**Bench pointer ammeter for school laboratories**

**Who and why**
- Pupils wire a meter into low-voltage AC circuits and read the current. Teachers want a clear analog scale that needs no battery or mains lead.

**Volume and cost**
- 100,000 a year.
- Factory cost: 9 euro at most.
- A two-range version with a third terminal will follow. Its housing should reuse the same tooling, with only small changes.

**Reading**
- 0 to 10 A, sine wave, 50 and 60 Hz, class 2.5 (±0.25 A).
- A mark every 0.5 A, with neighbouring marks at least 2 mm apart, also near zero.
- The face tilts at least 20° toward a seated pupil.
- The pointer overshoots by no more than 5% of its swing.
- Zero can be reset from outside with a 4 x 0.8 mm screwdriver, by at least 1.5% of the scale each way.

**Electrical**
- Carries 12 A continuously.
- Drops no more than 100 mV between its terminals at 10 A.
- Used only in circuits of up to 30 V, so exposed metal at the terminals is acceptable.

**Connections**
- Each terminal takes a 4 mm banana plug, a bare wire of up to 1.5 mm², or a fork lug with a 6.35 mm slot.
- Wires and lugs are secured by hand. The terminal must not turn in the housing at 0.5 Nm.

**Size and mass**
- No more than 95 x 90 mm on the bench and 65 mm high.
- No more than 155 g, because class sets are carried in trays.

**Environment**
- Dry classrooms. Keep dust off the scale; no sealing against water.

---

**The low end of the scale picks the principle**

The obvious AC instrument is a moving-iron meter: a coil of thick wire, no electronics. Its deflection follows the square of the current, so 0.5 A moves the pointer 0.25% of the arc. Even on a 90 mm arc that is 0.2 mm, and the brief wants 2 mm. Shaped irons help, but not tenfold. I need a moving coil, which is linear, and therefore a rectifier.

A shunt ahead of the rectifier fails too. At 100 mV it can't open a silicon bridge, which needs over a volt. A current transformer solves this. The load wire passes once through its core, and 1,000 secondary turns give 10 mA at 10 A. The bridge turns that into a mean of 0.9 x 10 = 9 mA. A load resistor takes most of it and 1.1 mA goes to the coil. The measured current powers everything.

The transformer's core takes a share of small currents, so the first 2 A get 14.4° of a 90° sweep and the other 8 A get 75.6°. At a scale radius of 40.5 mm the tightest marks are 3.6° apart, or 2.5 mm. At 30 mm radius they would be 1.9 mm apart, too close. The scale is then about 63 mm wide, or 70 mm with its figures, and a clear cover 80 mm wide takes it.

Marks alone would leave pupils counting up from zero. So the longest marks, every 2 A, carry their values, 3.4 mm high and beyond the pointer's reach, and an A stands under the arc.

**Tilting the face without growing tall**

The case is a wedge: terminals on a low deck in front, the face on a slope behind, the transformer upright under the high end. At 30° the 64.5 mm long, 11 mm deep cover would top out at 23.5 + 64.5 sin 30° + 11 cos 30° = 65 mm, with nothing to spare. At 22.5° it comes to 58 mm.

The movement hangs in a cup behind the dial, square to the slope. The cup's lowest edge is 1.4 mm above the bottom plate, which sets the deck height of 23.5 mm. Moulded in one with the case, the cup would lean 22.5° across the pull and need a slanted slide. So the head base is a separate moulding in glass-filled PBT, which also holds the small tapping screws of movement, dial and cover. Four M3 studs bolt it to the slope.

**A movement inside its own magnet circuit**

A magnet round the coil, say a ring 8 mm thick and 10 mm long, weighs about 43 g. It would bring the meter to some 169 g even before its iron core. I put the magnet inside the coil instead: AlNiCo, 9 mm across, 4.6 g. Two pole pieces spread the flux and a 6 g yoke ring returns it. All three soft-iron pieces are pressed and sintered.

The coil has 160 turns of 0.05 mm wire. In an estimated 0.16 T its torque is 160 x 0.16 T x 1.1 mA x 10 mm x 13.8 mm, or about 4 µNm. Two hairsprings of 2 µNm at 90° balance it and carry the current in and out. The coil clears the pole pieces by 0.43 mm and the yoke by 0.39 mm. Its former is a closed aluminium ring, so eddy currents brake the swing; a seam would interrupt them. I estimate 0.8 of critical damping.

Hardened steel pivots run in bought jewel screws with 0.04 mm of end play. The frame that holds the screws must be non-magnetic. The cost aim rules out milling it from brass, so it is die-cast zinc, with only the holes drilled and tapped afterwards.

The pointer is 0.2 mm aluminium. Its hub sits between coil and frame, so it cranks up 5.6 mm and passes 1.5 mm over the dial. Three sliding brass weights on a cross balance it in both directions, because the meter is read on a slope. Stops stand 3° beyond each end of the scale.

For zero setting, a slotted button in the cover has a pin 0.65 mm off centre. It swings a lever that carries the outer end of the front hairspring. The rear spring holds back, so the pointer moves half the lever's angle: 3.1°, or 2.0° once the play in slot and button is taken off. A spring washer's friction holds the setting.

**Terminals squeezed between 4 and 6.35 mm**

The post must hold a 4 mm socket and still enter a 6.35 mm fork. An M5 thread has a root of 4.0 mm, which leaves no wall. M6 x 0.75 leaves 0.54 mm, and M6 x 1 only 0.39 mm. I take the fine thread. A knob presses the wire between two brass flanges, so no plastic is in the clamp. With the knob opened by 2.5 mm, 3.3 mm of thread still engages.

Against 0.5 Nm, each post has a hexagon that reaches 9.8 mm below the deck's surface, in a deep pocket. A seat only 0.8 mm deep would see about 62 MPa, more than ABS bears. A spring washer keeps the nut tight as the plastic creeps. A 1.5 mm² wire joins the posts through the transformer.

**Making it at 100,000 a year**

Case and bottom plate are moulded in ABS, with every hole along the pull. The cover is polystyrene: clear and cheaper than polycarbonate, though more brittle. The button is acetal, and the PA6 knobs are moulded over brass inserts. Dial, pointer, stops, lever and rear anchor are stamped; the dial is painted, engraved and filled with black. Posts, inserts and pivot bases are cold-headed brass. Pivots are headed, hardened, ground and polished. The former is sliced from seamless tube, and the balance weights are wound from wire. The rectifier, load resistor and trimmer will sit on an FR4 board, but aren't in the model yet. I buy the transformer, magnet, jewel screws, hairsprings, crimp lugs, washers, screws and nuts.

**Order of assembly**

Pivots, pointer, weights and springs go on the pivot bases, and these are cemented to the coil in a jig. Magnet and pole pieces go into the coil, and both enter the frame sideways, where lugs are staked over the core. Jewel screws, lever and anchor follow; then the yoke is pressed on, the core magnetised and the pointer balanced.

The head base is bolted to the case, then dial, stops and movement are screwed down. Posts come next, then the board with its wires. The cover goes on with its button already snapped in; the pin's cone finds the lever's slot. The bottom closes the case and the knobs go on. Full scale is trimmed last, through a hole in the bottom.

**Check against the brief**

- Size: met, 84 x 80 x 58 mm against 95 x 90 x 65 mm.
- Mass: met, 137 g against 155 g, with the board's small parts still to add.
- Tilt: met, 22.5° against 20°.
- Mark spacing: met, 2.5 mm at the tightest against 2 mm.
- Zero reset: met, 2.0° or 2.2% of the scale after play, against 1.5%.
- Terminal fit: met for plug (4 mm socket), wire (1.8 mm hole for about 1.4 mm) and fork (6 mm thread in 6.35 mm).
- Circuits up to 30 V: met; the brief allows bare posts there.
- Terminal torque: met by calculation, about 17 MPa on average and 33 MPa at the corners in the ABS, which yields near 40 MPa, even if only the lowest 3 mm of the hexagon bears.
- Class 2.5: to be tested. I estimate errors within 0.17 A, but up to 0.25 A with the weakest transformer cores, which leaves no margin. The 0.5 A and 2 A marks need checking on the first transformers; if they fail, a better core is needed.
- Overshoot: to be tested; 0.8 of critical damping suggests 1 to 2%.
- Voltage drop: to be tested. About 150 mm of wire at 12 mΩ/m gives 18 mV; contacts add to that.
- 12 A continuous: to be tested. The wire gives off about 0.26 W.
- Shared tooling: met with an insert change in the case's mould. The third seat is there but shallow, and needs a deep boss before it can take a post.
- Dust: to be tested. The cover's ledge seats all round, but the unused seat and the trimmer's access leave holes of 3.1 and 3.5 mm into the case. Both need plugs.
- Cost: not costed; parts and labour must be priced against the 9 euro limit. The polystyrene cover, the cast frame and a case without slides serve it.

Some weak spots stay open. M6 x 0.75 is not a common thread for spare knobs. A wire pushed through the post's cross hole blocks the plug socket. The cover's far end is held only by the grip of small ribs, and must get a catch. On the knobs and the socket I have yet to ask the buyer.

design.py (build123d, millimetres) builds the pieces and their assembly, and ends with product, the parts list, where each made piece names the folder of its shop programs. Its other words: bodies: what moves as one, the first standing still; joins: how the copies of a body hold; joints: a tree, each at 0 in the pose drawn; holds_by: the pair that keeps a setting, or hand, or load; flexible: thin and springy; stops: copies that meet at the end of a range; loops: pins that close a linkage; springs: their two ends; cables: drawn only; order: each copy with the way it comes from, and how far; show: about six seconds of the product at work; set: formed after fitting; comes_out: pulls right out; along: threaded on before the wire is fixed; in_place: wound, tied or threaded where it sits; yearly: how many are made in a year; spec: the ratings, loads, sizes and flows of such a product; turn: leaves its place by turning. Part 1 of 2:

FILE: design.py
"""Bench AC ammeter, 0 to 10 A: a current transformer and a diode bridge feed a core-magnet moving-coil movement.
The measured current powers it. Its posts are bare, so it is for circuits of 30 V at most."""
from math import asin, cos, degrees, radians, sin, tan

from build123d import *


# Case and deck
LENGTH, WIDTH, DECK_H, CORNER_R, EDGE_R = 84, 80, 23.5, 1.2, 0.3
SLOPE, SLOPE_X = 22.5, 59.5  # the slope rises backward from this line of the deck
DRAFT = 0.6
RIM_W, FIELD_Z = 2, 23  # the deck is sunk inside a rim
POST_X, POST_PITCH = 74.8, 30
SEAT_AF, SEAT_DEPTH = 5.7, 0.8  # takes the post's hexagon, of ISO 4032 M3 size
PANEL_X, PANEL = 67.8, (5, 9.5, 0.2)  # sunk legend panels
WALL, POST_HOLE = 1.8, 3.1
POCKET_L, POST_BOSS_D, POST_BOSS_Z = 10, 9, 11.4  # the two seats in use run deep, into bosses
OPENING, OPENING_X = (23.5, 41), 46.5  # for the cup and leads of the head
FLOOR_SCREWS = [(x, side * y) for x, y in ((12, 30), (76, 15)) for side in (-1, 1)]
FLOOR_Z, FLOOR_T, FLOOR_SEAT, BOSS_Z, PILOT_Z = 0.3, 1.5, 2.9, 4.4, 14
BOARD, BOARD_X, BOARD_Z, BOARD_HOLE_Y = (25, 46, 1.6), 15.5, 7.5, 19
CT, CT_EYE_D, CT_EYE_Z, CT_PINS = (23.8, 11.1, 23.8), 9.5, 11.9, 15.24
LEAD_PADS, LEAD_PITCH, TRIMMER = (8.5, -14.5), 3.6, (-5.1, -14.5)  # on the board

# Head: origin on the slope at the pointer's axis, x across, y up the slope, z out of it
AXIS_UP = 13  # from the lower edge of the cover
COVER_W, COVER_L, COVER_H, COVER_T = 80, 64.5, 11, 1.5
COVER_Y = COVER_L / 2 - AXIS_UP
COVER_SCREWS = [(-32.5, 2), (32.5, 2)]
COVER_SEAT, PILLAR_Z, SKIRT_T, RIM_Z = 8.8, 7.6, 1, 0.2  # a ledge above the cover's skirt shuts all round on the head base
PYRAMID, PYRAMID_H, PYRAMIDS, PYRAMID_Y = 2, 0.5, (38, 12), 1  # they mask the movement
RIB_PITCH, RIBS, RIB_Y, RIB_Z = 0.6, 39, 1.3, 3.6  # fine ribs on both sides, as far as the pyramids reach
BUTTON_D, BUTTON_Y, BUTTON_Z = 7, -6, 9.4
SHANK_R, SHANK_L, SHANK_PLAY, BARB, SLIT_X, SLIT_W = 2.7, 3.2, 0.25, 0.45, 1.35, 1.2
ECCENTRIC, PIN_D, PIN_L, CONE_L, CONE_TIP = 0.65, 2.6, 5.6, 1.7, 0.2  # the cone finds the lever's slot however both are turned
BASE_H, BASE_GAP, BASE_RIM, GUIDES = 3.6, 0.15, 1.5, (18, 31, 35.5, 40)
BASE_T, STUD_SEAT, CUP_R, CUP_DEPTH, CUP_T = 1.5, 1.3, 9.7, 21.6, 1.3
HEAD_STUDS = [(side * x, y) for x, y in ((28, 10.5), (8, 21)) for side in (-1, 1)]
DIAL_SCREWS = [(-16, 9.5), (16, 9.5)]
LEAD_HOLE, REAR_HOLE = (-12, -7.5), (0, 6)
PILOT_D, SCREW_HOLE, BOSS_D, BOSS_DROP = 1.9, 2.4, 4.8, 6  # for ST2.2 screws in glass-filled plastic
DIAL_W, DIAL_T, DIAL_FOOT, DIAL_TOP, NOTCH_R = 76, 0.5, 5.5, 49.5, 11.5
SCALE_R, SWEEP, FIRST_SPAN = 40.5, 90, 14.4  # the first 2 A take less of the arc
TICK_DEPTH, TICK_LENGTHS = 0.2, (4, 2, 3, 2)  # V-grooves of 90 degrees
FIGURE_R, FIGURE_GRID, UNIT_Y = 46.9, 0.5, 28  # the figures stand outside the long ticks, the unit under the arc
POINTER_L, POINTER_W, TIP_L, TIP_W, POINTER_Z = 42.5, 0.4, 11, 0.7, 5.6
POINTER_T, CRANK_R, TAIL_L, TAIL_W, CROSS_R = 0.2, 8, 9, 0.6, 5  # tail and side arms make the balance cross
WEIGHT_WIRE, WEIGHT_BORE, WEIGHT_PITCH = 0.4, 0.65, 0.42
WEIGHT_TURNS, WEIGHT_R, SIDE_TURNS, SIDE_R = 13, 5.6, 3, 3.5  # on the tail, and on each side arm
OVERSWING, STOP_D, STOP_H, STOP_W = 3, 4.2, 2.2, 1.2
KEY_R, KEY_DROP, KEY_HOLE = 3, 1.2, 1.3  # a tab of each stop stands in a hole of the dial

# Movement: origin in the middle of the magnet; front and rear are alike
SINK = 7  # under the slope
MAGNET_D, MAGNET_L, MAGNET_AF, POLE_T, POLE_GAP = 9, 10, 8.6, 1.5, 2
YOKE_D, YOKE_T, YOKE_L, SEAT_PLAY = 18.2, 1.5, 11, 0.15
CHEEKS, YOKE_GRIP, STAKE_L, STAKE_DEPTH, STAKE_PITCH = (14.4, 5.6), 0.04, 2, 0.5, 6  # on the frame's legs
FORMER, FORMER_T, FORMER_R, WINDING_T = (3, 13.5, 12), 0.3, 1, 0.3
FOOT_D, FOOT_T, SADDLE_H, HUB_D, HUB_H, SOCKET_Z = 4, 0.7, 0.4, 1.6, 2.1, 0.5  # pivot base
PIVOT_D, PIVOT_L, POINT_L, POINT_R, END_PLAY = 0.8, 2.3, 0.65, 0.04, 0.04
SPRING_T, SPRING_W, SPRING_Z, SPRING_R, SPRING_TURNS = 0.03, 0.3, 8.1, 3.6, 4
JEWEL_Z, JEWEL_L = 8.6, 5.5
FRAME_T, WINDOW_X, BRIDGE_Z, BRIDGE_T, FRAME_PAD, EAR_X = 4.4, 5.4, 9.1, 1.8, 0.2, 13.5
GROOVE_W, GROOVE_DEPTH, CRADLE_DRAFT = 1.6, 0.4, 2  # the ways into the frame for pivots and core
STRIP_T, EYE_D, LEG_W, TAG_R, TAG_EYE, TAG_ANGLE = 0.3, 5.4, 1.2, 6, 0.8, 215  # lever and anchor
LEVER_BORE, SLOT_L, SLOT_W, ARM_W = 2.1, 5, 2.8, 4.4
WAVE_T, COLLAR_D, COLLAR_T, SLEEVE_L, NYLON_T = 0.5, 3, 0.5, 0.6, 0.5

# Binding posts
KNOB_D, KNOB_H, NECK_D, NECK_H, KNOB_BORE, FLUTES = 11, 11.4, 8.2, 4.6, 7.6, 36
FLANGE_D, FLANGE_T = 8, 0.4  # of post and insert: the wire lies between the two
FLANGE_SUNK = 0.7  # the post's flange reaches so far into the deck
KNOB_FLOOR, INSERT_D, INSERT_L = 5.6, 6.8, 4.2
THREAD_D, THREAD_P, POST_L, HEX_AF, HEX_H, POST_TAIL = 6, 0.75, 5.8, 5.5, 9.8, 19.5
SOCKET_BORE, SOCKET_L = 4, 14  # for a 4 mm banana plug
RELIEF_D, RELIEF_L, WIRE_HOLE = 5, 2, 1.8  # a 1.5 mm2 wire goes round the neck or through it
LUG_T, LUG_L, LUG_D, LUG_TURNS = 0.75, 9, 3.3, (150, 140)
WASHER_T, LOCK_T, NUT_H = 0.5, 0.8, 2.4  # ISO 7089, DIN 127 and ISO 4032, M3

SIN, COS = sin(radians(SLOPE)), cos(radians(SLOPE))
HEAD = Location(Plane((SLOPE_X - AXIS_UP * COS, 0, DECK_H + AXIS_UP * SIN), x_dir=(0, 1, 0), z_dir=(SIN, 0, COS)))
FLIP = Rot(180, 0, 0)
FRONT = HEAD * Pos(0, 0, -SINK)
REAR = FRONT * FLIP
AT_ZERO = Rot(0, 0, SWEEP / 2)
POSTS = [(POST_X, k * POST_PITCH) for k in (-1, 0, 1)]  # the third seat stays empty
EARS = [(-EAR_X, 0), (EAR_X, 0)]
BOARD_SCREWS = [(BOARD_X, side * BOARD_HOLE_Y) for side in (-1, 1)]
TALL_BOSSES = FLOOR_SCREWS[:2] + BOARD_SCREWS
BOARD_TOP = BOARD_Z + BOARD[2]
POST_TOP = FLANGE_T + POST_L
HUB_BORE, COLLET_BORE, SOCKET_D, ANCHOR_BORE = HUB_D + 0.05, HUB_D - 0.05, PIVOT_D + 0.03, COLLAR_D + 0.1
WINDING_W, SADDLE_W = FORMER[0] - 2 * FORMER_T, FORMER[0] + 0.05
POLE_R = MAGNET_D / 2 + 0.02 + POLE_T
COIL_Z = FORMER[2] / 2 + WINDING_T
PAD_TOP = BRIDGE_Z + BRIDGE_T + FRAME_PAD
EAR_SEAT = BRIDGE_Z - FRAME_PAD - SINK
DIAL_FACE = BASE_H + DIAL_T
POINTER_RISE = POINTER_Z + SINK - COIL_Z - FOOT_T
STOP_ANGLE = SWEEP / 2 + OVERSWING
STOP_REACH = DIAL_SCREWS[1][0] * cos(radians(STOP_ANGLE)) - DIAL_SCREWS[1][1] * sin(radians(STOP_ANGLE)) - POINTER_W / 2
STOPS = [Pos(x, y) * Rot(0, 0, side * (90 - STOP_ANGLE)) for side, (x, y) in zip((-1, 1), DIAL_SCREWS)]
KEY_HOLES = [(at * Pos(0, -KEY_R)).position for at in STOPS]
LEVER_DROP = PAD_TOP - SPRING_Z + 0.2
ANCHOR_DROP = LEVER_DROP + COLLAR_T
# Angle and length of each half-ampere tick, from 0 to 10 A
TICKS = [(SWEEP / 2 - min(k, 4) * FIRST_SPAN / 4 - max(k - 4, 0) * (SWEEP - FIRST_SPAN) / 16, TICK_LENGTHS[k % 4]) for k in range(21)]
# Strokes of the figures 0, 2, 4, 6, 8 and 10, and of the unit, in steps of the figure grid
ZERO = [(-2, -2), (-2, 2), (-1, 3), (1, 3), (2, 2), (2, -2), (1, -3), (-1, -3), (-2, -2)]
FIGURES = [
    [ZERO],
    [[(-2, 2), (-1, 3), (1, 3), (2, 2), (2, 1), (-2, -3), (2, -3)]],
    [[(1, -3), (1, 3), (-2, -1), (2, -1)]],
    [[(2, 2), (1, 3), (-1, 3), (-2, 2), (-2, -2), (-1, -3), (1, -3), (2, -2), (2, -1), (1, 0), (-2, 0)]],
    [[(1, 0), (-1, 0), (-2, 1), (-2, 2), (-1, 3), (1, 3), (2, 2), (2, 1), (1, 0), (2, -1), (2, -2), (1, -3), (-1, -3), (-2, -2), (-2, -1), (-1, 0)]],
    [[(-3, 2), (-2, 3), (-2, -3)], [(x + 2, y) for x, y in ZERO]],
]
UNIT = [[(-3, -5), (0, 5), (3, -5)], [(-2, -2), (2, -2)]]
UP = (Align.CENTER, Align.CENTER, Align.MIN)
DOWN = (Align.CENTER, Align.CENTER, Align.MAX)


def pins(points, d, start, end, draft=DRAFT):
    """Bosses or cored holes along z, d across at start and narrowing toward end."""
    with BuildPart(mode=Mode.PRIVATE) as made:
        with Locations(*[Pos(x, y, start) * (FLIP if end < start else Pos()) for x, y in points]):
            Cone(d / 2, d / 2 - abs(end - start) * tan(radians(draft)), abs(end - start), align=UP)
    return made.part


def turned(*profile):
    """A body of revolution about z, from (r, z) points."""
    with BuildPart(mode=Mode.PRIVATE) as made:
        with BuildSketch(Plane.XZ):
            Polygon(*profile, align=None)
        revolve(axis=Axis.Z)
    return made.part


def bent(path, t, width):
    """A strip whose middle follows the (y, z) points, bent at an inner radius of one thickness."""
    with BuildPart(mode=Mode.PRIVATE) as made:
        with BuildSketch(Plane.YZ):
            with BuildLine():
                FilletPolyline(*path, radius=1.5 * t)
            trace(line_width=t)
        extrude(amount=width / 2, both=True)
    return made.part


def wedge(inset=0):
    """The body of the case, or the room that lies so far inside it."""
    drop = inset * (DECK_H - FIELD_Z + WALL) / WALL  # a full wall stays under the sunk deck
    knee, deck = SLOPE_X + (drop - inset / COS) / tan(radians(SLOPE)), DECK_H - drop
    back = deck + knee * tan(radians(SLOPE))
    with BuildPart(mode=Mode.PRIVATE) as body:
        with BuildSketch(), Locations((LENGTH / 2, 0)):
            RectangleRounded(LENGTH - 2 * inset, WIDTH - 2 * inset, CORNER_R - inset / 10)
        extrude(amount=back + 1, taper=DRAFT)
        with BuildSketch(Plane.XZ):
            Polygon((0, 0), (LENGTH, 0), (LENGTH, deck), (knee, deck), (0, back), align=None)
        extrude(amount=WIDTH, both=True, mode=Mode.INTERSECT)
        fillet([edge for edge in body.edges() if edge.bounding_box().min.Z > 1], EDGE_R + inset / 10)
    return body.part


def rear_cores():
    """The tall bosses are cored from above, under the head."""
    return pins(TALL_BOSSES, 3.5, 2 * DECK_H, PILOT_Z)


def make_case():
    top, under = 2 * DECK_H, FIELD_Z - 2 * WALL
    with BuildPart(mode=Mode.PRIVATE) as inside:  # bosses and their ribs
        add(pins(FLOOR_SCREWS[:2], 6.8, top, BOSS_Z))
        add(pins(BOARD_SCREWS, 6.8, top, BOARD_TOP))
        add(pins(FLOOR_SCREWS[2:], 6.2, FIELD_Z - 1, BOSS_Z))
        add(pins(POSTS[:2], POST_BOSS_D, FIELD_Z - 1, POST_BOSS_Z))
        for boss, brace in zip(BOARD_SCREWS, FLOOR_SCREWS):  # the board lies on two rails, which are braced sideways
            with BuildSketch(Plane.XY.offset(BOARD_TOP)):
                with BuildLine():
                    Line((0, boss[1]), (BOARD_X + BOARD[0] / 2 - 2, boss[1]))
                    Line(boss, brace)
                trace(line_width=1)
            extrude(amount=top - BOARD_TOP, dir=(0, 0, 1), taper=-0.5)
        for x, y in FLOOR_SCREWS:
            wall = 0 if x < SLOPE_X else LENGTH
            with BuildSketch(Plane.XY.offset(BOSS_Z + 1)), Locations(((x + wall) / 2, y)):
                Rectangle(abs(x - wall), 1.2)
            extrude(amount=(top if x < SLOPE_X else FIELD_Z - 1) - BOSS_Z - 1, taper=-0.5)
        add(wedge(0.6 * WALL), mode=Mode.INTERSECT)
    with BuildPart() as case:
        add(wedge())
        add(wedge(WALL), mode=Mode.SUBTRACT)
        add(inside.part)
        with BuildSketch(Plane.XY.offset(FIELD_Z)), Locations(((SLOPE_X + LENGTH) / 2, 0)):
            RectangleRounded(LENGTH - SLOPE_X - 2 * RIM_W, WIDTH - 2 * RIM_W, 0.4)
        extrude(amount=1, mode=Mode.SUBTRACT)
        with BuildSketch(Plane.XY.offset(FIELD_Z)), Locations(POSTS[2]):
            RegularPolygon(SEAT_AF / 2, 6, major_radius=False, rotation=30)
        extrude(amount=-SEAT_DEPTH, mode=Mode.SUBTRACT)
        with BuildSketch(Plane.XY.offset(FIELD_Z)), Locations(*POSTS[:2]):
            RegularPolygon(SEAT_AF / 2, 6, major_radius=False, rotation=30)
        extrude(amount=-POCKET_L, taper=DRAFT, mode=Mode.SUBTRACT)  # narrows to the post's hexagon, and takes the knob's torque
        add(pins(POSTS[:2], FLANGE_D + 0.2, FIELD_Z, FIELD_Z - FLANGE_SUNK), mode=Mode.SUBTRACT)
        with Locations(*[(PANEL_X, y, FIELD_Z) for _, y in POSTS[1:]]):
            Box(*PANEL, align=DOWN, mode=Mode.SUBTRACT)
        with Locations(*POSTS):
            Cylinder(POST_HOLE / 2, DECK_H, align=UP, mode=Mode.SUBTRACT)
        with BuildSketch(Plane.XY.offset(top)), Locations((OPENING_X, 0)):
            RectangleRounded(*OPENING, 2)
        extrude(amount=under - top, mode=Mode.SUBTRACT)
        studs = [(HEAD * Pos(x, y, -WALL / 2)).position for x, y in HEAD_STUDS]
        with BuildSketch(Plane.XY.offset(top)), Locations(*[(p.X, p.Y) for p in studs]):
            SlotOverall(4.6, 3.6)  # upright slots pass the slanted studs of the head
        extrude(amount=under - top, mode=Mode.SUBTRACT)
        add(rear_cores(), mode=Mode.SUBTRACT)
        add(pins(FLOOR_SCREWS[:2], 2.4, BOSS_Z, PILOT_Z), mode=Mode.SUBTRACT)
        add(pins(BOARD_SCREWS, PILOT_D - 0.1, BOARD_TOP, PILOT_Z), mode=Mode.SUBTRACT)
        add(pins(FLOOR_SCREWS[2:], 2.4, BOSS_Z, FIELD_Z - WALL), mode=Mode.SUBTRACT)
    return case.part


def make_bottom():
    with BuildPart() as plate:
        with BuildSketch(Plane.XY.offset(FLOOR_Z)), Locations((LENGTH / 2, 0)):
            RectangleRounded(LENGTH - 2 * WALL - 0.5, WIDTH - 2 * WALL - 0.5, CORNER_R)
        extrude(amount=FLOOR_T, taper=1)
        add(pins(FLOOR_SCREWS, 9.2, FLOOR_Z, BOSS_Z, 2))
        add(pins(FLOOR_SCREWS, 6.4, FLOOR_Z, FLOOR_SEAT, 2), mode=Mode.SUBTRACT)
        with Locations(*FLOOR_SCREWS):
            Cylinder(3.2 / 2, BOSS_Z, align=UP, mode=Mode.SUBTRACT)
        with Locations((BOARD_X + TRIMMER[0], TRIMMER[1])):
            Hole(3.5 / 2)  # reaches the trimmer
    return plate.part


def make_head_base():
    size = (COVER_W - 2 * (SKIRT_T + BASE_GAP), COVER_L - 2 * (SKIRT_T + BASE_GAP))
    with BuildPart() as base:
        with BuildSketch(), Locations((0, COVER_Y)):
            RectangleRounded(*size, 0.6)
        extrude(amount=BASE_H, taper=1)
        with BuildSketch(Plane.XY.offset(BASE_H)), Locations((0, COVER_Y)):
            RectangleRounded(size[0] - 2 * BASE_RIM, size[1] - 2 * BASE_RIM, 0.8)
        extrude(amount=BASE_T - BASE_H, taper=1, mode=Mode.SUBTRACT)
        fillet(base.edges().filter_by_position(Axis.Z, BASE_T - 0.01, BASE_T + 0.01), 0.4)
        with BuildSketch(), Locations(*[(0, y) for y in GUIDES]), GridLocations(size[0], 0, 2, 1):
            Rectangle(2 * BASE_GAP + 0.04, 1)  # ribs that centre the cover and grip its far end
        extrude(amount=BASE_H, taper=1)
        add(pins([(0, 0)], 2 * (CUP_R + CUP_T), 0, -CUP_DEPTH - CUP_T))  # the cup and all bosses
        add(pins(EARS + DIAL_SCREWS, BOSS_D, 0, -BOSS_DROP))
        with BuildSketch():
            Rectangle(2 * EAR_X, BOSS_D - 1)
        extrude(amount=-BOSS_DROP, taper=1)
        add(pins(EARS, BOSS_D, 0, EAR_SEAT))
        add(pins(DIAL_SCREWS, BOSS_D, 0, BASE_H))
        add(pins(COVER_SCREWS, BOSS_D, 0, PILLAR_Z))
        add(pins(HEAD_STUDS, 8.4, 0, BASE_H))
        add(pins([(0, 0)], 2 * CUP_R, BASE_H, -CUP_DEPTH), mode=Mode.SUBTRACT)
        add(pins(EARS + DIAL_SCREWS, PILOT_D, BASE_H, -BOSS_DROP, 0.5), mode=Mode.SUBTRACT)
        add(pins(COVER_SCREWS, PILOT_D, PILLAR_Z, BASE_T, 0.5), mode=Mode.SUBTRACT)
        with BuildSketch(Plane.XY.offset(STUD_SEAT)), Locations(*HEAD_STUDS):
            RegularPolygon(SEAT_AF / 2, 6, major_radius=False)
        extrude(amount=BASE_H, mode=Mode.SUBTRACT)
        with Locations(*HEAD_STUDS):
            Hole(3.2 / 2)
        with Locations(LEAD_HOLE, REAR_HOLE):
            Hole(1)
    return base.part


def make_cover():
    ceiling, valley, lean = COVER_H - COVER_T, COVER_H - PYRAMID_H, tan(radians(1))
    with BuildPart(mode=Mode.PRIVATE) as pyramid:
        with BuildSketch(Plane.XY.offset(valley)):
            Rectangle(PYRAMID - 0.1, PYRAMID - 0.1)
        with BuildSketch(Plane.XY.offset(COVER_H - 0.02)):
            Rectangle(0.1, 0.1)
        loft()
    with BuildPart(mode=Mode.PRIVATE) as pattern:  # the room between the pyramids
        with BuildSketch(Plane.XY.offset(valley)):
            with Locations((0, PYRAMID_Y)):
                Rectangle(PYRAMID * PYRAMIDS[0], PYRAMID * PYRAMIDS[1])
            with Locations(*COVER_SCREWS):
                Circle(3.2, mode=Mode.SUBTRACT)
            with Locations((0, BUTTON_Y)):
                Circle(4.6, mode=Mode.SUBTRACT)
        extrude(amount=1)
        with Locations((0, PYRAMID_Y)), GridLocations(PYRAMID, PYRAMID, *PYRAMIDS):
            add(pyramid.part, mode=Mode.SUBTRACT)
    with BuildPart(mode=Mode.PRIVATE) as groove:
        with BuildSketch(Plane.XY.offset(RIB_Z)):
            Polygon((-0.2, 0), (0.03, -0.27), (0.03, 0.27), align=None)
        extrude(amount=COVER_H, dir=(-lean, 0, 1))
    with BuildPart() as cover:
        with BuildSketch(), Locations((0, COVER_Y)):
            RectangleRounded(COVER_W, COVER_L, 1.6)
        extrude(amount=COVER_H, taper=1)
        fillet(cover.edges().group_by(Axis.Z)[-1], 0.6)
        with BuildSketch(), Locations((0, COVER_Y)):
            RectangleRounded(COVER_W - 2 * COVER_T, COVER_L - 2 * COVER_T, 0.6)
        extrude(amount=ceiling, taper=1, mode=Mode.SUBTRACT)
        fillet(cover.edges().filter_by_position(Axis.Z, ceiling - 0.01, ceiling + 0.01), 0.4)
        with BuildSketch(), Locations((0, COVER_Y)):
            RectangleRounded(COVER_W - 2 * SKIRT_T, COVER_L - 2 * SKIRT_T, 0.6)
        extrude(amount=BASE_H, taper=1, mode=Mode.SUBTRACT)
        split(bisect_by=Plane.XY.offset(RIM_Z))
        with BuildSketch(Plane.XY.offset(ceiling)), Locations(*[(x + side * 3.2, y) for side, (x, y) in zip((-1, 1), COVER_SCREWS)]):
            Rectangle(6.4, 5)  # webs from the bosses to the walls
        extrude(amount=PILLAR_Z + 0.3 - ceiling, taper=1)
        add(pins(COVER_SCREWS, 6.8, ceiling, PILLAR_Z, 1))  # bosses under the screws and the button
        add(pins([(0, BUTTON_Y)], 9.4, ceiling, BUTTON_Z - 1.1, 1))
        add(pins([(0, BUTTON_Y)], 7.7, ceiling, BUTTON_Z - SHANK_L + SHANK_PLAY, 1))
        add(pins(COVER_SCREWS, 4.8, COVER_H, COVER_SEAT, 1), mode=Mode.SUBTRACT)
        add(pins([(0, BUTTON_Y)], BUTTON_D + 0.6, COVER_H, BUTTON_Z, 1), mode=Mode.SUBTRACT)
        with Locations(*COVER_SCREWS):
            Hole(2.6 / 2)
        add(pins([(0, BUTTON_Y)], 2 * SHANK_R + 0.25, BUTTON_Z, BUTTON_Z - SHANK_L), mode=Mode.SUBTRACT)
        with Locations((0, RIB_Y)), PolarLocations(COVER_W / 2 - RIB_Z * lean, 2), GridLocations(0, RIB_PITCH, 1, RIBS):
            add(groove.part, mode=Mode.SUBTRACT)
        add(pattern.part, mode=Mode.SUBTRACT)
    return cover.part

def make_zero_button():
    end = -SHANK_L - 1
    with BuildPart() as button:
        add(pins([(0, 0)], 2 * SHANK_R, 0, end))  # two barbed legs and the eccentric pin
        with BuildSketch(Plane.XY.offset(end)), GridLocations(2 * SLIT_X, 0, 2, 1):
            Rectangle(SLIT_W, BUTTON_D)
        extrude(amount=-end, taper=DRAFT, mode=Mode.SUBTRACT)
        for turn in (-25, 155):
            with BuildSketch(Plane.XZ.rotated((0, 0, turn))):
                Polygon((SHANK_R - 0.3, end), (SHANK_R - 0.1, end), (SHANK_R + BARB, -SHANK_L - 0.2), (SHANK_R + BARB, -SHANK_L), (SHANK_R - 0.3, -SHANK_L), align=None)
            revolve(axis=Axis.Z, revolution_arc=50)
        with Locations((0, -ECCENTRIC)):
            add(turned((0, 0), (PIN_D / 2 + 0.05, 0), (PIN_D / 2, -PIN_L), (CONE_TIP / 2, -PIN_L - CONE_L), (0, -PIN_L - CONE_L)))
        with BuildSketch(Plane.XZ):
            with BuildLine():
                Polyline((0, 2.2), (0, 0), (BUTTON_D / 2, 0), (BUTTON_D / 2 - 0.05, 1.7))
                TangentArc((0, 2.2), (BUTTON_D / 2 - 0.05, 1.7), tangent=(1, 0))
            make_face()
        revolve(axis=Axis.Z)
        with Locations((0, 0, 1)):
            Box(1, 4.5, 2, align=UP, mode=Mode.SUBTRACT)  # for an ISO 2380 blade, 0.8 x 4
    return button.part

def dial_plan():
    with BuildSketch(mode=Mode.PRIVATE) as plan:
        with Locations((0, (DIAL_FOOT + DIAL_TOP) / 2)):
            Rectangle(DIAL_W, DIAL_TOP - DIAL_FOOT)
        Circle(NOTCH_R, mode=Mode.SUBTRACT)
        fillet(plan.vertices(), 0.5)
        with Locations(*DIAL_SCREWS):
            Circle(SCREW_HOLE / 2, mode=Mode.SUBTRACT)
        with Locations(*KEY_HOLES):
            Circle(KEY_HOLE / 2, mode=Mode.SUBTRACT)
    return plan.sketch


def bars(strokes):
    """The middle and the length of each straight line of a figure."""
    found = []
    for stroke in strokes:
        for (x, y), (u, v) in zip(stroke, stroke[1:]):
            middle = ((x + u) * FIGURE_GRID / 2, (y + v) * FIGURE_GRID / 2, 0)
            length = FIGURE_GRID * ((u - x) ** 2 + (v - y) ** 2) ** 0.5
            found.append((Location(Plane(middle, x_dir=(u - x, v - y, 0), z_dir=(0, 0, 1))), length))
    return found


def make_dial():
    d = TICK_DEPTH
    vee = [(0, DIAL_T - d), (2 * d, DIAL_T + d), (-2 * d, DIAL_T + d)]
    with BuildPart() as dial:
        extrude(dial_plan(), amount=DIAL_T)
        with BuildSketch(Plane.XZ.rotated((0, 0, 90 - SWEEP / 2))), Locations((SCALE_R, 0)):
            Polygon(*vee, align=None)
        revolve(axis=Axis.Z, revolution_arc=SWEEP, mode=Mode.SUBTRACT)
        for angle, length in TICKS:
            with BuildSketch(Plane.XZ.rotated((0, 0, angle)).offset(-SCALE_R - length)):
                Polygon(*vee, align=None)
            extrude(amount=length, mode=Mode.SUBTRACT)
        figures = [(Rot(0, 0, angle) * Pos(0, FIGURE_R, DIAL_T), figure) for (angle, _), figure in zip(TICKS[::4], FIGURES)]
        for place, strokes in [*figures, (Pos(0, UNIT_Y, DIAL_T), UNIT)]:
            for at, length in bars(strokes):  # as wide and deep as the ticks, but drawn with upright walls and square ends
                with Locations(place * at):
                    Box(length + 1.5 * TICK_DEPTH, 2 * TICK_DEPTH, 2 * TICK_DEPTH, mode=Mode.SUBTRACT)
    return dial.part


def pointer_hub():
    with BuildSketch(mode=Mode.PRIVATE) as plan:
        Circle(HUB_D)
        with Locations((0, -TAIL_L / 2)):
            SlotOverall(TAIL_L, TAIL_W, rotation=90)
        SlotOverall(2 * CROSS_R, TAIL_W)
        Circle(HUB_BORE / 2, mode=Mode.SUBTRACT)
    return plan.sketch


def make_pointer():
    t = POINTER_T
    with BuildPart() as pointer:
        extrude(pointer_hub(), amount=t)
        add(bent([(HUB_BORE / 2 + t, t / 2), (CRANK_R, t / 2), (CRANK_R, POINTER_RISE + t / 2), (POINTER_L, POINTER_RISE + t / 2)], t, POINTER_W))
        with Locations((0, POINTER_L - TIP_L / 2, POINTER_RISE)):
            Box(TIP_W, TIP_L, t, align=UP)
    return pointer.part


def make_weight(turns=WEIGHT_TURNS):  # a coil of wire that slides on an arm of the cross until the pointer balances
    length = turns * WEIGHT_PITCH
    with BuildPart() as weight:
        with BuildLine():
            path = Helix(WEIGHT_PITCH, length, (WEIGHT_BORE + WEIGHT_WIRE) / 2, center=(0, 0, -length / 2))
        with BuildSketch(Plane(path @ 0, z_dir=path % 0)):
            Circle(WEIGHT_WIRE / 2)
        sweep(is_frenet=True)
    return weight.part


def make_side_weight():
    return make_weight(SIDE_TURNS)


def make_pointer_stop():
    t = STRIP_T
    with BuildPart() as stop:
        Cylinder(STOP_D / 2, t, align=UP)
        add(bent([(-KEY_R, -KEY_DROP), (-KEY_R, t / 2), (STOP_REACH - t / 2, t / 2), (STOP_REACH - t / 2, STOP_H)], t, STOP_W))
        Hole(SCREW_HOLE / 2)
    return stop.part


def make_frame(drilled=True, staked=True):
    bore, land, top, end = (YOKE_D - SEAT_PLAY) / 2 - YOKE_T, (YOKE_D + YOKE_GRIP) / 2 - YOKE_T, BRIDGE_Z + BRIDGE_T, MAGNET_L / 2 + SEAT_PLAY
    with BuildPart(mode=Mode.PRIVATE) as cheeks:  # their four outer corners are tight in the yoke and centre it
        with BuildSketch(Plane.XZ):
            Rectangle(CHEEKS[0], 2 * end)
        extrude(amount=CHEEKS[1] / 2, both=True, taper=1)
        add(turned((0, -end), (bore, -end), (land, 1 - end), (land, end), (0, end)), mode=Mode.INTERSECT)
    with BuildPart() as frame:
        with BuildSketch(Plane.XZ) as side:
            Rectangle(YOKE_D - 1, 2 * top)
            with Locations((0, top - BRIDGE_T / 2)):
                Rectangle(2 * EAR_X, BRIDGE_T)
            Rectangle(2 * WINDOW_X, 2 * BRIDGE_Z, mode=Mode.SUBTRACT)
            fillet([v for v in side.vertices() if abs(abs(v.Y) - BRIDGE_Z) < 0.01 and abs(v.X) < YOKE_D / 2], 0.5)
        extrude(amount=FRAME_T / 2, both=True, taper=1)
        with Locations((0, 0, YOKE_L / 2)):  # the yoke slides over the legs, up to a shoulder
            add(turned((bore, 0), (bore, -2 * top), (YOKE_D, -2 * top), (YOKE_D, 0)), mode=Mode.SUBTRACT)
        add(cheeks.part)
        with BuildSketch():  # the cradle of the lower pole piece, open toward +y
            Circle(POLE_R + 0.02)
            Trapezoid(2 * (POLE_R + 0.02 + FRAME_T * tan(radians(CRADLE_DRAFT))), FRAME_T, 90 + CRADLE_DRAFT, align=(Align.CENTER, Align.MIN))
        extrude(amount=end, both=True, mode=Mode.SUBTRACT)
        with BuildSketch(Plane.ZX):  # from the same side, a groove in each bridge lets the pivot's point pass to its jewel hole
            SlotOverall(2 * (BRIDGE_Z + GROOVE_DEPTH), GROOVE_W)
        extrude(amount=FRAME_T, taper=-CRADLE_DRAFT, mode=Mode.SUBTRACT)
        if staked:  # four lugs, punched in from outside, fill the gaps between the pole pieces and lock the core
            with Locations((0, 0, -STAKE_PITCH / 2), (0, 0, STAKE_PITCH / 2)), PolarLocations(0, 2):
                with Locations((POLE_R, 0)):
                    Box(2 * STAKE_DEPTH, POLE_GAP, STAKE_L)
                with Locations((bore, 0)):
                    Box(2 * STAKE_DEPTH, POLE_GAP, STAKE_L, mode=Mode.SUBTRACT)
        with Locations(Pos(0, 0, top - 1), FLIP * Pos(0, 0, top - 1)):
            Cylinder(FRAME_T / 2 - 0.1, 1 + FRAME_PAD, align=UP)
        with Locations((0, 0, top - BRIDGE_T / 2)), GridLocations(2 * EAR_X, 0, 2, 1):
            Cylinder(2.5, BRIDGE_T + 2 * FRAME_PAD)
            if drilled:
                Hole(SCREW_HOLE / 2)
        if drilled:
            Hole(2 / 2)  # M2 for both jewel screws, in one line
    return frame.part


def make_yoke():
    with BuildPart() as yoke:
        Cylinder(YOKE_D / 2, YOKE_L)
        Hole(YOKE_D / 2 - YOKE_T)
    return yoke.part


def make_pole_piece():  # evens out the field in the gap, so that the pointer's angle follows the coil's current
    with BuildPart() as pole:
        with BuildSketch():
            Circle(POLE_R)
            Circle(POLE_R - POLE_T, mode=Mode.SUBTRACT)
            with Locations((0, POLE_GAP / 2)):
                Rectangle(2 * POLE_R, POLE_R, align=(Align.CENTER, Align.MIN), mode=Mode.INTERSECT)
        extrude(amount=MAGNET_L / 2, both=True)
    return pole.part


def loop(width, inner, outer):
    """A band round the magnet, between two offsets from the outside of the former."""
    with BuildPart(mode=Mode.PRIVATE) as band:
        with BuildSketch(Plane.YZ):
            for offset_by, mode in ((outer, Mode.ADD), (inner, Mode.SUBTRACT)):
                RectangleRounded(FORMER[1] + 2 * offset_by, FORMER[2] + 2 * offset_by, FORMER_R + offset_by, mode=mode)
        extrude(amount=width / 2, both=True)
    return band.part


def make_former():  # a seamless channel that holds the winding, and whose eddy currents damp the swing to 0.8 of critical
    with BuildPart() as former:
        add(loop(FORMER[0], -FORMER_T, WINDING_T))
        add(make_winding(), mode=Mode.SUBTRACT)
        ends = former.faces().sort_by(Axis.X)
        fillet([edge for end in (ends[0], ends[-1]) for edge in end.inner_wires()[0].edges()], FORMER_T - 0.05)
    return former.part


def make_winding():  # 160 turns, 70 ohm: 1.1 mA in 0.16 T gives 4 uNm at full scale
    return loop(WINDING_W, 0, WINDING_T)


def make_pivot_base():  # its saddle straddles the former, and so centres the pivot
    with BuildPart() as base:
        with Locations((0, 0, FOOT_T)):
            Cylinder(FOOT_D / 2, FOOT_T + SADDLE_H, align=DOWN)
        Box(SADDLE_W, FOOT_D, SADDLE_H, align=DOWN, mode=Mode.SUBTRACT)
        Cylinder(HUB_D / 2, HUB_H, align=UP)
        with Locations((0, 0, HUB_H)):
            Hole(SOCKET_D / 2, HUB_H - SOCKET_Z)
    return base.part


def make_pivot():
    return turned((0, 0), (PIVOT_D / 2, 0), (PIVOT_D / 2, PIVOT_L - POINT_L), (POINT_R, PIVOT_L), (0, PIVOT_L))  # the polished round tip is drawn flat


def make_hairspring():  # 2 uNm at 90 degrees, sold on a split collet that springs onto the hub
    first, last = HUB_D / 2 + 0.15, SPRING_R - SPRING_T / 2
    step = (last - first) / (2 * SPRING_TURNS)
    with BuildPart() as spring:
        with BuildSketch():
            with BuildLine():
                for k in range(2 * SPRING_TURNS):
                    CenterArc((0, step / 2 * (1 if k % 2 else -1)), first + (k + 0.5) * step, -90 if k % 2 else 90, 180)
                Line((0, last), (-LEG_W / 2, last))
            trace(line_width=SPRING_T)
            Circle(first + 0.05)
            Circle(COLLET_BORE / 2, mode=Mode.SUBTRACT)
            Rectangle(first + 0.1, 0.15, align=(Align.MIN, Align.CENTER), mode=Mode.SUBTRACT)
        extrude(amount=SPRING_W)
    return spring.part


def anchor_plan(bore, tag_angle):
    """The flat of a spring anchor: an eye, a solder tag and the root of the leg."""
    with BuildSketch(mode=Mode.PRIVATE) as plan:
        Circle(EYE_D / 2)
        with Locations(Rot(0, 0, tag_angle)):
            SlotCenterPoint((TAG_R / 2, 0), (TAG_R, 0), 2)
            with Locations((TAG_R, 0)):
                Circle(TAG_EYE / 2, mode=Mode.SUBTRACT)
        Circle(bore / 2, mode=Mode.SUBTRACT)
    return plan.sketch


def lever_plan():
    with BuildSketch(mode=Mode.PRIVATE) as plan:
        add(anchor_plan(LEVER_BORE, TAG_ANGLE))
        with Locations((0, BUTTON_Y + 0.8)):
            SlotOverall(SLOT_L + 3.2, ARM_W, rotation=90)
        with Locations((0, BUTTON_Y)):
            SlotOverall(SLOT_L, SLOT_W, rotation=90, mode=Mode.SUBTRACT)
    return plan.sketch


def anchor(plan, drop):
    """A flat with a leg bent down to the outer end of a hairspring."""
    t = STRIP_T
    with BuildPart(mode=Mode.PRIVATE) as made:
        extrude(plan, amount=t)
        add(bent([(EYE_D / 2 - 0.5, t / 2), (SPRING_R + t / 2, t / 2), (SPRING_R + t / 2, -drop)], t, LEG_W))
    return made.part


def make_zero_lever():
    return anchor(lever_plan(), LEVER_DROP)


def make_rear_anchor():
    return anchor(anchor_plan(ANCHOR_BORE, 270), ANCHOR_DROP)


def make_post():  # M6 x 0.75 above, M3 below; takes a 4 mm plug, a bare wire or a 6.35 mm fork
    relief, r = FLANGE_T + RELIEF_L, THREAD_D / 2
    with BuildPart() as post:
        add(turned((0, -POST_TAIL), (1.2, -POST_TAIL), (1.5, 0.3 - POST_TAIL), (1.5, -FLANGE_SUNK), (FLANGE_D / 2, -FLANGE_SUNK), (FLANGE_D / 2, FLANGE_T),
                   (RELIEF_D / 2, FLANGE_T), (RELIEF_D / 2, relief), (r, relief), (r, POST_TOP - 0.4), (r - 0.4, POST_TOP), (0, POST_TOP)))
        with BuildSketch():
            RegularPolygon(HEX_AF / 2, 6, major_radius=False)
        extrude(amount=-HEX_H)
        with Locations((0, 0, POST_TOP)):
            r = SOCKET_BORE / 2
            add(turned((0, 0), (r + 0.2, 0), (r, -0.2), (r, -SOCKET_L), (0, -SOCKET_L - r / tan(radians(59)))), mode=Mode.SUBTRACT)
        with Locations((0, 0, FLANGE_T + RELIEF_L / 2)):
            Cylinder(WIRE_HOLE / 2, FLANGE_D, rotation=(90, 0, 0), mode=Mode.SUBTRACT)
    return post.part


def make_insert():  # M6 x 0.75; its flange presses on the wire, so that no plastic is in the clamp
    r = THREAD_D / 2
    return turned((r, -FLANGE_T), (FLANGE_D / 2, -FLANGE_T), (FLANGE_D / 2, 0), (INSERT_D / 2, 0), (INSERT_D / 2, INSERT_L), (r, INSERT_L))  # the knurl is drawn plain


def make_knob():
    with BuildPart() as knob:
        add(pins([(0, 0)], KNOB_D, NECK_H, KNOB_H))
        fillet(knob.edges().sort_by(Axis.Z)[-1], 0.9)
        with Locations((0, 0, NECK_H - 1)), PolarLocations(KNOB_D / 2 + 0.6, FLUTES, start_angle=180 / FLUTES):
            Cone(0.72, 0.84, KNOB_H, align=UP, mode=Mode.SUBTRACT)
        add(pins([(0, 0)], NECK_D, NECK_H, 0))
        add(turned((0, KNOB_FLOOR), (KNOB_BORE / 2 - 0.4, KNOB_FLOOR), (KNOB_BORE / 2 - 0.1, KNOB_FLOOR + 0.3), (KNOB_BORE / 2, KNOB_H), (0, KNOB_H)), mode=Mode.SUBTRACT)
        Cylinder(INSERT_D / 2, INSERT_L, align=UP, mode=Mode.SUBTRACT)  # moulded over the insert
        Hole(THREAD_D / 2 + 0.2)
    return knob.part


def make_board():
    with BuildPart() as board:
        Box(*BOARD, align=UP)
        with GridLocations(0, 2 * BOARD_HOLE_Y, 1, 2):
            Hole(SCREW_HOLE / 2)
    return board.part


# Bought parts
def make_transformer():
    with BuildPart() as transformer:  # its three pins are left off
        with BuildSketch(Plane.XZ) as side:
            Rectangle(CT[0], CT[2], align=(Align.CENTER, Align.MIN))
            fillet(side.vertices().group_by(Axis.Y)[-1], 8)
            with Locations((0, CT_EYE_Z)):
                Circle(CT_EYE_D / 2, mode=Mode.SUBTRACT)
        extrude(amount=CT[1] / 2, both=True)
    return transformer.part


def make_magnet():  # magnetised toward +y once the yoke is on; its flats lie along the grain, between the pole pieces
    with BuildPart() as magnet:
        Cylinder(MAGNET_D / 2, MAGNET_L)
        Box(MAGNET_AF, MAGNET_D + 1, MAGNET_L, mode=Mode.INTERSECT)
    return magnet.part


def make_jewel_screw():
    cup = COIL_Z + SOCKET_Z + PIVOT_L + END_PLAY / 2 - JEWEL_Z
    with BuildPart() as screw:
        add(turned((0, cup), (POINT_R, cup), (POINT_R + 0.8 * cup, 0), (1, 0), (1, JEWEL_L), (0, JEWEL_L)))
        with Locations((0, 0, JEWEL_L)):
            Box(0.35, 2, 0.6, align=DOWN, mode=Mode.SUBTRACT)
    return screw.part


def make_lug():
    with BuildPart() as lug:
        Cylinder(5.7 / 2, LUG_T, align=UP)
        Box(4.8, 2.8, LUG_T, align=(Align.MIN, Align.CENTER, Align.MIN))
        Hole(3.2 / 2)
        with BuildSketch(Plane.YZ.offset(LUG_L)), Locations((0, LUG_D / 2)):
            Circle(LUG_D / 2)
            Circle(LUG_D / 2 - LUG_T, mode=Mode.SUBTRACT)
        extrude(amount=-4.8)
    return lug.part


def make_washer(bore, outside, t):
    return turned((bore / 2, 0), (outside / 2, 0), (outside / 2, t), (bore / 2, t))


def make_shoulder_washer():  # its sleeve reaches through the anchor into the flat washer
    top = COLLAR_T + SLEEVE_L
    return turned((1.05, 0), (2.5, 0), (2.5, COLLAR_T), (COLLAR_D / 2, COLLAR_T), (COLLAR_D / 2, top), (1.05, top))


def make_nut(d, af, h):
    with BuildPart() as nut:
        with BuildSketch():
            RegularPolygon(af / 2, 6, major_radius=False)
            Circle(d / 2, mode=Mode.SUBTRACT)
        extrude(amount=h)
    return nut.part


def make_bolt(d, length, af, h):
    with BuildPart() as bolt:
        with BuildSketch():
            RegularPolygon(af / 2, 6, major_radius=False)
        extrude(amount=h)
        Cylinder(d / 2, length, align=DOWN)
    return bolt.part


def make_tapping_screw(d, length, head, h):
    with BuildPart() as screw:
        add(turned((0, -length), (0.1 * d, -length), (d / 2, 0.8 * d - length), (d / 2, 0), (head / 2, 0), (head / 2, h), (0, h)))
        fillet(screw.edges().filter_by(GeomType.CIRCLE).sort_by(Axis.Z)[-1], h / 2)
        with Locations((0, 0, h)), PolarLocations(0, 2, angular_range=180):
            Box(d, 0.5, h / 2, align=DOWN, mode=Mode.SUBTRACT)
    return screw.part


COIL_ENDS = [FRONT * AT_ZERO, FRONT * AT_ZERO * FLIP]
HUB = FRONT * AT_ZERO * Pos(0, 0, COIL_Z + FOOT_T)
BUTTON = HEAD * Pos(0, BUTTON_Y, BUTTON_Z)
ON_BOARD = Pos(BOARD_X, 0, BOARD_TOP)
KNOBS = [Pos(x, y, FIELD_Z + 2 * FLANGE_T) for x, y in POSTS[:2]]
NUT_Z = WASHER_T + LOCK_T
UNDER_DECK = [Pos(x, y, POST_BOSS_Z) * Rot(0, 0, turn) * FLIP for (x, y), turn in zip(POSTS, LUG_TURNS)]

if __name__ == "__main__":
    knob, post, lug, stop = make_knob(), make_post(), make_lug(), make_pointer_stop()
    pivot_base, pivot, spring, jewel = make_pivot_base(), make_pivot(), make_hairspring(), make_jewel_screw()
    screw, long_screw, floor_screw = make_tapping_screw(2.2, 6.5, 4.2, 1.8), make_tapping_screw(2.2, 9.5, 4.2, 1.8), make_tapping_screw(2.9, 9.5, 5.5, 2.4)
    nut, lock_nut, stud = make_nut(3, 5.5, NUT_H), make_nut(2, 4, 1), make_bolt(3, 8, 5.5, 2)
    washer, lock_washer = make_washer(3.2, 7, WASHER_T), make_washer(3.1, 6.2, LOCK_T)
    insert, pole, side_weight = make_insert(), make_pole_piece(), make_side_weight()
    assembly = Compound(children=[
        Pos() * make_case(),  # Case-1
        Pos() * make_bottom(),  # Bottom plate-1
        *[Pos(x, y, FLOOR_SEAT) * FLIP * floor_screw for x, y in FLOOR_SCREWS],  # Bottom screw
        HEAD * make_head_base(),  # Head base-1
        *[HEAD * Pos(x, y, STUD_SEAT) * stud for x, y in HEAD_STUDS],  # Head stud
        *[HEAD * Pos(x, y, -WALL) * FLIP * washer for x, y in HEAD_STUDS],  # Head washer
        *[HEAD * Pos(x, y, -WALL - WASHER_T) * FLIP * nut for x, y in HEAD_STUDS],  # Head nut
        HEAD * make_cover(),  # Cover-1
        *[HEAD * Pos(x, y, COVER_SEAT) * screw for x, y in COVER_SCREWS],  # Cover screw
        BUTTON * make_zero_button(),  # Zero button-1
        HEAD * Pos(0, 0, BASE_H) * make_dial(),  # Dial-1

        *[HEAD * Pos(0, 0, DIAL_FACE) * at * stop for at in STOPS],  # Pointer stop
        *[HEAD * Pos(x, y, DIAL_FACE + STRIP_T) * screw for x, y in DIAL_SCREWS],  # Dial screw
        FRONT * make_frame(),  # Frame-1
        *[FRONT * Pos(x, 0, PAD_TOP) * long_screw for x in (-EAR_X, EAR_X)],  # Frame screw
        FRONT * make_magnet(),  # Magnet-1
        *[end * pole for end in (FRONT, REAR)],  # Pole piece
        FRONT * make_yoke(),  # Yoke-1
        FRONT * AT_ZERO * make_former(),  # Coil former-1
        FRONT * AT_ZERO * make_winding(),  # Winding-1
        *[end * Pos(0, 0, COIL_Z) * pivot_base for end in COIL_ENDS],  # Pivot base
        *[end * Pos(0, 0, COIL_Z + SOCKET_Z) * pivot for end in COIL_ENDS],  # Pivot
        HUB * make_pointer(),  # Pointer-1
        HUB * Pos(0, -WEIGHT_R, POINTER_T / 2) * Rot(90, 0, 0) * make_weight(),  # Balance weight-1
        *[HUB * Pos(x, 0, POINTER_T / 2) * Rot(0, 90, 0) * side_weight for x in (-SIDE_R, SIDE_R)],  # Side weight
        *[end * Pos(0, 0, SPRING_Z) * spring for end in (FRONT, REAR)],  # Hairspring
        *[end * Pos(0, 0, JEWEL_Z) * jewel for end in (FRONT, REAR)],  # Jewel screw
        FRONT * Pos(0, 0, PAD_TOP) * make_zero_lever(),  # Zero lever-1
        FRONT * Pos(0, 0, PAD_TOP + STRIP_T) * make_washer(2.2, 5, WAVE_T),  # Wave washer-1
        FRONT * Pos(0, 0, PAD_TOP + STRIP_T + WAVE_T) * lock_nut,  # Lock nut-1
        REAR * Pos(0, 0, PAD_TOP) * make_shoulder_washer(),  # Shoulder washer-1
        REAR * Pos(0, 0, PAD_TOP + COLLAR_T) * make_rear_anchor(),  # Rear anchor-1
        REAR * Pos(0, 0, PAD_TOP + COLLAR_T + STRIP_T) * make_washer(3.2, 7, NYLON_T),  # Nylon washer-1
        REAR * Pos(0, 0, PAD_TOP + COLLAR_T + STRIP_T + NYLON_T) * lock_nut,  # Lock nut-2
        Pos(BOARD_X, 0, BOARD_Z) * make_board(),  # Board-1
        ON_BOARD * make_transformer(),  # Current transformer-1
        *[Pos(x, y, BOARD_Z) * FLIP * screw for x, y in BOARD_SCREWS],  # Board screw
        *[Pos(x, y, FIELD_Z) * Rot(0, 0, 90) * post for x, y in POSTS[:2]],  # Post
        *[at * washer for at in UNDER_DECK],  # Post washer
        *[at * Pos(0, 0, WASHER_T) * lock_washer for at in UNDER_DECK],  # Spring washer

        *[at * Pos(0, 0, NUT_Z + z) * nut for z in (0, NUT_H + LUG_T) for at in UNDER_DECK],  # Post nut
        *[at * Pos(0, 0, NUT_Z + NUT_H) * lug for at in UNDER_DECK],  # Lug
        KNOBS[0] * knob,  # Black knob-1
        KNOBS[1] * knob,  # Red knob-1
        *[at * insert for at in KNOBS],  # Knob insert
    ])


def spot(frame, x=0, y=0, z=0):
    return list((frame * Pos(x, y, z)).position)


def way(frame, x=0, y=0, z=0):
    return list((frame * Pos(x, y, z)).position - frame.position)


def copies(name, count):
    return [f"{name}-{k + 1}" for k in range(count)]


def put(names, direction, travel=30):
    return {"put": [names] if isinstance(names, str) else names, "from": direction, "travel": travel}


def made(folder, material, finish):
    return {"folder": folder, "material": material, "finish": finish}


OUT, IN, ABOVE, BELOW = way(HEAD, z=1), way(HEAD, z=-1), [0, 0, 1], [0, 0, -1]
LEVER_SWING = degrees(asin(ECCENTRIC / -BUTTON_Y))
WIRE_Z = NUT_Z + NUT_H + LUG_D / 2
LEVER_TAG = FRONT * Rot(0, 0, TAG_ANGLE) * Pos(TAG_R, 0, PAD_TOP + STRIP_T)
ANCHOR_TAG = REAR * Pos(0, -TAG_R, PAD_TOP + COLLAR_T + STRIP_T)

product = {
    "name": "Bench AC ammeter, 0 to 10 A",
    "yearly": 100000,
    "pieces": {
        "Case": made("case", "ABS", "#1c1c1c plastic"),
        "Bottom plate": made("bottom", "ABS", "#1c1c1c plastic"),
        "Head base": made("head_base", "PBT-GF30 V0", "#2a2a2a plastic"),
        "Cover": made("cover", "PS", "clear"),
        "Zero button": made("zero_button", "acetal (POM)", "#1c1c1c plastic"),
        "Dial": made("dial", "aluminium 5052-H32", "#e4e4f0 paint"),
        "Pointer": made("pointer", "aluminium 5052-H32", "#f03030 paint"),
        "Pointer stop": made("pointer_stop", "brass C260", "brass"),
        "Balance weight": made("weight", "brass C260", "brass"),
        "Side weight": made("side_weight", "brass C260", "brass"),
        "Frame": {**made("frame", "zinc", "zinc"), "set": True},
        "Yoke": made("yoke", "sintered steel", "blackened steel"),  # yoke and pole pieces are of soft iron powder, without carbon
        "Pole piece": made("pole_piece", "sintered steel", "blackened steel"),
        "Coil former": made("former", "aluminium 1050-H14", "aluminium"),
        "Pivot base": made("pivot_base", "brass C260", "brass"),
        "Pivot": made("pivot", "steel C45", "steel"),
        "Zero lever": made("zero_lever", "brass C260", "brass"),
        "Rear anchor": made("rear_anchor", "brass C260", "brass"),
        "Post": {**made("post", "brass C260", "nickel"), "threads": [
            {"male": True, "d": THREAD_D, "pitch": THREAD_P, "from": [0, 0, FLANGE_T + RELIEF_L], "to": [0, 0, POST_TOP]},
            {"male": True, "d": 3, "pitch": 0.5, "from": [0, 0, -HEX_H - 1], "to": [0, 0, -POST_TAIL]}]},
        "Knob insert": {**made("insert", "brass C260", "nickel"), "threads": [{"male": False, "d": THREAD_D, "pitch": THREAD_P, "from": [0, 0, -FLANGE_T], "to": [0, 0, INSERT_L]}]},
        "Black knob": made("knob", "PA6", "#1c1c1c plastic"),
        "Red knob": made("knob", "PA6", "#f02418 plastic"),
        "Board": made("board", "FR4", "green"),
        "Current transformer": {"bought": "current transformer 1000:1, 15 A, 50/60 Hz, board mounting", "material": "silicon steel and copper, potted", "finish": "black plastic", "grams": 16},
        "Magnet": {"bought": "AlNiCo 8 core magnet 9 x 10, ground, oriented across, with two flats", "material": "AlNiCo", "finish": "steel", "grams": 4.6},
        "Winding": {"bought": "enamelled copper wire 0.05, 160 turns", "material": "copper", "finish": "copper", "grams": 0.14},
        "Hairspring": {"bought": "instrument hairspring 0.3 x 0.03 on split collet, 2 uNm at 90 deg", "material": "phosphor bronze", "finish": "bronze", "flexible": True, "grams": 0.007},
        "Jewel screw": {"bought": "jewel bearing screw M2 x 5.5 with sapphire vee jewel", "material": "brass", "finish": "brass", "grams": 0.12,
                        "threads": [{"male": True, "d": 2, "pitch": 0.4, "from": [0, 0, 0], "to": [0, 0, JEWEL_L]}]},
        "Shoulder washer": {"bought": "nylon shoulder washer M2", "material": "PA6", "finish": "white plastic", "grams": 0.01},
        "Lug": {"bought": "bare crimp ring terminal M3, 1.5 mm2, 19 A", "material": "copper, tinned", "finish": "tin", "grams": 0.42},
        "Nylon washer": {"bought": "NYLON M3"},
        "Wave washer": {"bought": "wave spring washer 2.2 x 5 x 0.1, 0.8 free, 6 N at 0.5", "material": "phosphor bronze", "finish": "bronze", "grams": 0.015},  # drawn as a flat ring of its fitted height
        "Lock nut": {"bought": "ISO4035 M2", "material": "brass", "finish": "brass"},
        "Head stud": {"bought": "ISO4017 M3x8"},
        "Head washer": {"bought": "ISO7089 M3"},
        "Head nut": {"bought": "ISO4032 M3"},
        "Post washer": {"bought": "ISO7089 M3", "material": "brass", "finish": "brass"},
        "Spring washer": {"bought": "spring lock washer M3, DIN 127 B, 3.1 x 6.2 x 0.8", "material": "zinc steel", "finish": "zinc steel", "grams": 0.114},  # drawn pressed flat and without its split
        "Post nut": {"bought": "ISO4032 M3", "material": "brass", "finish": "brass"},
        "Bottom screw": {"bought": "TAPPING 2.9x9.5"},
        "Frame screw": {"bought": "TAPPING 2.2x9.5"},
        **{name: {"bought": "TAPPING 2.2x6.5"} for name in ("Cover screw", "Dial screw", "Board screw")},
    },
    "bodies": {
        "case": ["Case-1"],
        "coil": ["Coil former-1", "Winding-1", *copies("Pivot base", 2), *copies("Pivot", 2), "Pointer-1", "Balance weight-1", *copies("Side weight", 2), *copies("Hairspring", 2)],
        "lever": ["Zero lever-1"],
        "button": ["Zero button-1"],
        "black knob": ["Black knob-1", "Knob insert-1"],
        "red knob": ["Red knob-1", "Knob insert-2"],
    },
    "joins": [
        *[[f"Pole piece-{k}", "Magnet-1", "glue"] for k in (1, 2)], ["Pole piece-2", "Frame-1", "glue"],
        *[["Frame-1", f"Pole piece-{k}", "stake"] for k in (1, 2)], ["Yoke-1", "Frame-1", "press"], ["Yoke-1", "Frame-1", "glue"],
        ["Winding-1", "Coil former-1", "linked"],  # wound on, then set in varnish
        *[[f"Pivot base-{k}", "Winding-1", "glue"] for k in (1, 2)],  # one end of the wire is soldered to each before any glue goes on
        *[[f"Pivot-{k}", f"Pivot base-{k}", "glue"] for k in (1, 2)],
        *[[f"Hairspring-{k}", f"Pivot base-{k}", "press"] for k in (1, 2)],
        *[[f"Jewel screw-{k}", other, "glue"] for k in (1, 2) for other in ("Frame-1", f"Lock nut-{k}")],  # locking lacquer, once the end play is set
        *[[name, "Pointer-1", "glue"] for name in ("Pivot base-1", "Balance weight-1", *copies("Side weight", 2))],
        ["Current transformer-1", "Board-1", "solder"],  # and bedded in glue
        ["Black knob-1", "Knob insert-1", "overmould"], ["Red knob-1", "Knob insert-2", "overmould"],
        ["Zero button-1", "Cover-1", "snap"],
    ],
    "joints": [  # the pointer's load is the coil's current; the lever also moves the pointer's rest, by half its own angle
        {"name": "pointer", "type": "hinge", "on": "case", "moves": "coil", "at": spot(FRONT), "axis": IN, "range": [-OVERSWING, SWEEP + OVERSWING], "holds_by": "load"},
        {"name": "zero", "type": "hinge", "on": "case", "moves": "button", "at": spot(BUTTON), "axis": OUT},
        {"name": "lever", "type": "hinge", "on": "case", "moves": "lever", "at": spot(FRONT, z=PAD_TOP), "axis": OUT, "range": [-LEVER_SWING, LEVER_SWING], "holds_by": ["Wave washer-1", "Zero lever-1"]},
        *[{"name": name, "type": "screw", "on": "case", "moves": name, "at": spot(at), "axis": ABOVE, "pitch": THREAD_P, "range": [0, 8 * 360], "comes_out": True}
          for name, at in zip(("black knob", "red knob"), KNOBS)],
    ],
    "stops": [
        {"joint": "pointer", "at": -OVERSWING, "between": ["Pointer-1", "Pointer stop-1"]},
        {"joint": "pointer", "at": SWEEP + OVERSWING, "between": ["Pointer-1", "Pointer stop-2"]},
        {"joint": "black knob", "at": 0, "between": ["Knob insert-1", "Post-1"]},
        {"joint": "red knob", "at": 0, "between": ["Knob insert-2", "Post-2"]},
    ],
    "loops": [{"type": "slot", "between": ["lever", "button"], "at": spot(FRONT, 0, BUTTON_Y - ECCENTRIC, PAD_TOP), "axis": OUT, "along": way(HEAD, y=1)}],
    "springs": [
        {"copy": "Hairspring-1", "from": ["lever", spot(FRONT, 0, SPRING_R, SPRING_Z)], "to": ["coil", spot(FRONT, 0, HUB_D / 2, SPRING_Z)]},
        {"copy": "Hairspring-2", "from": ["case", spot(REAR, 0, SPRING_R, SPRING_Z)], "to": ["coil", spot(REAR, 0, HUB_D / 2, SPRING_Z)]},
    ],
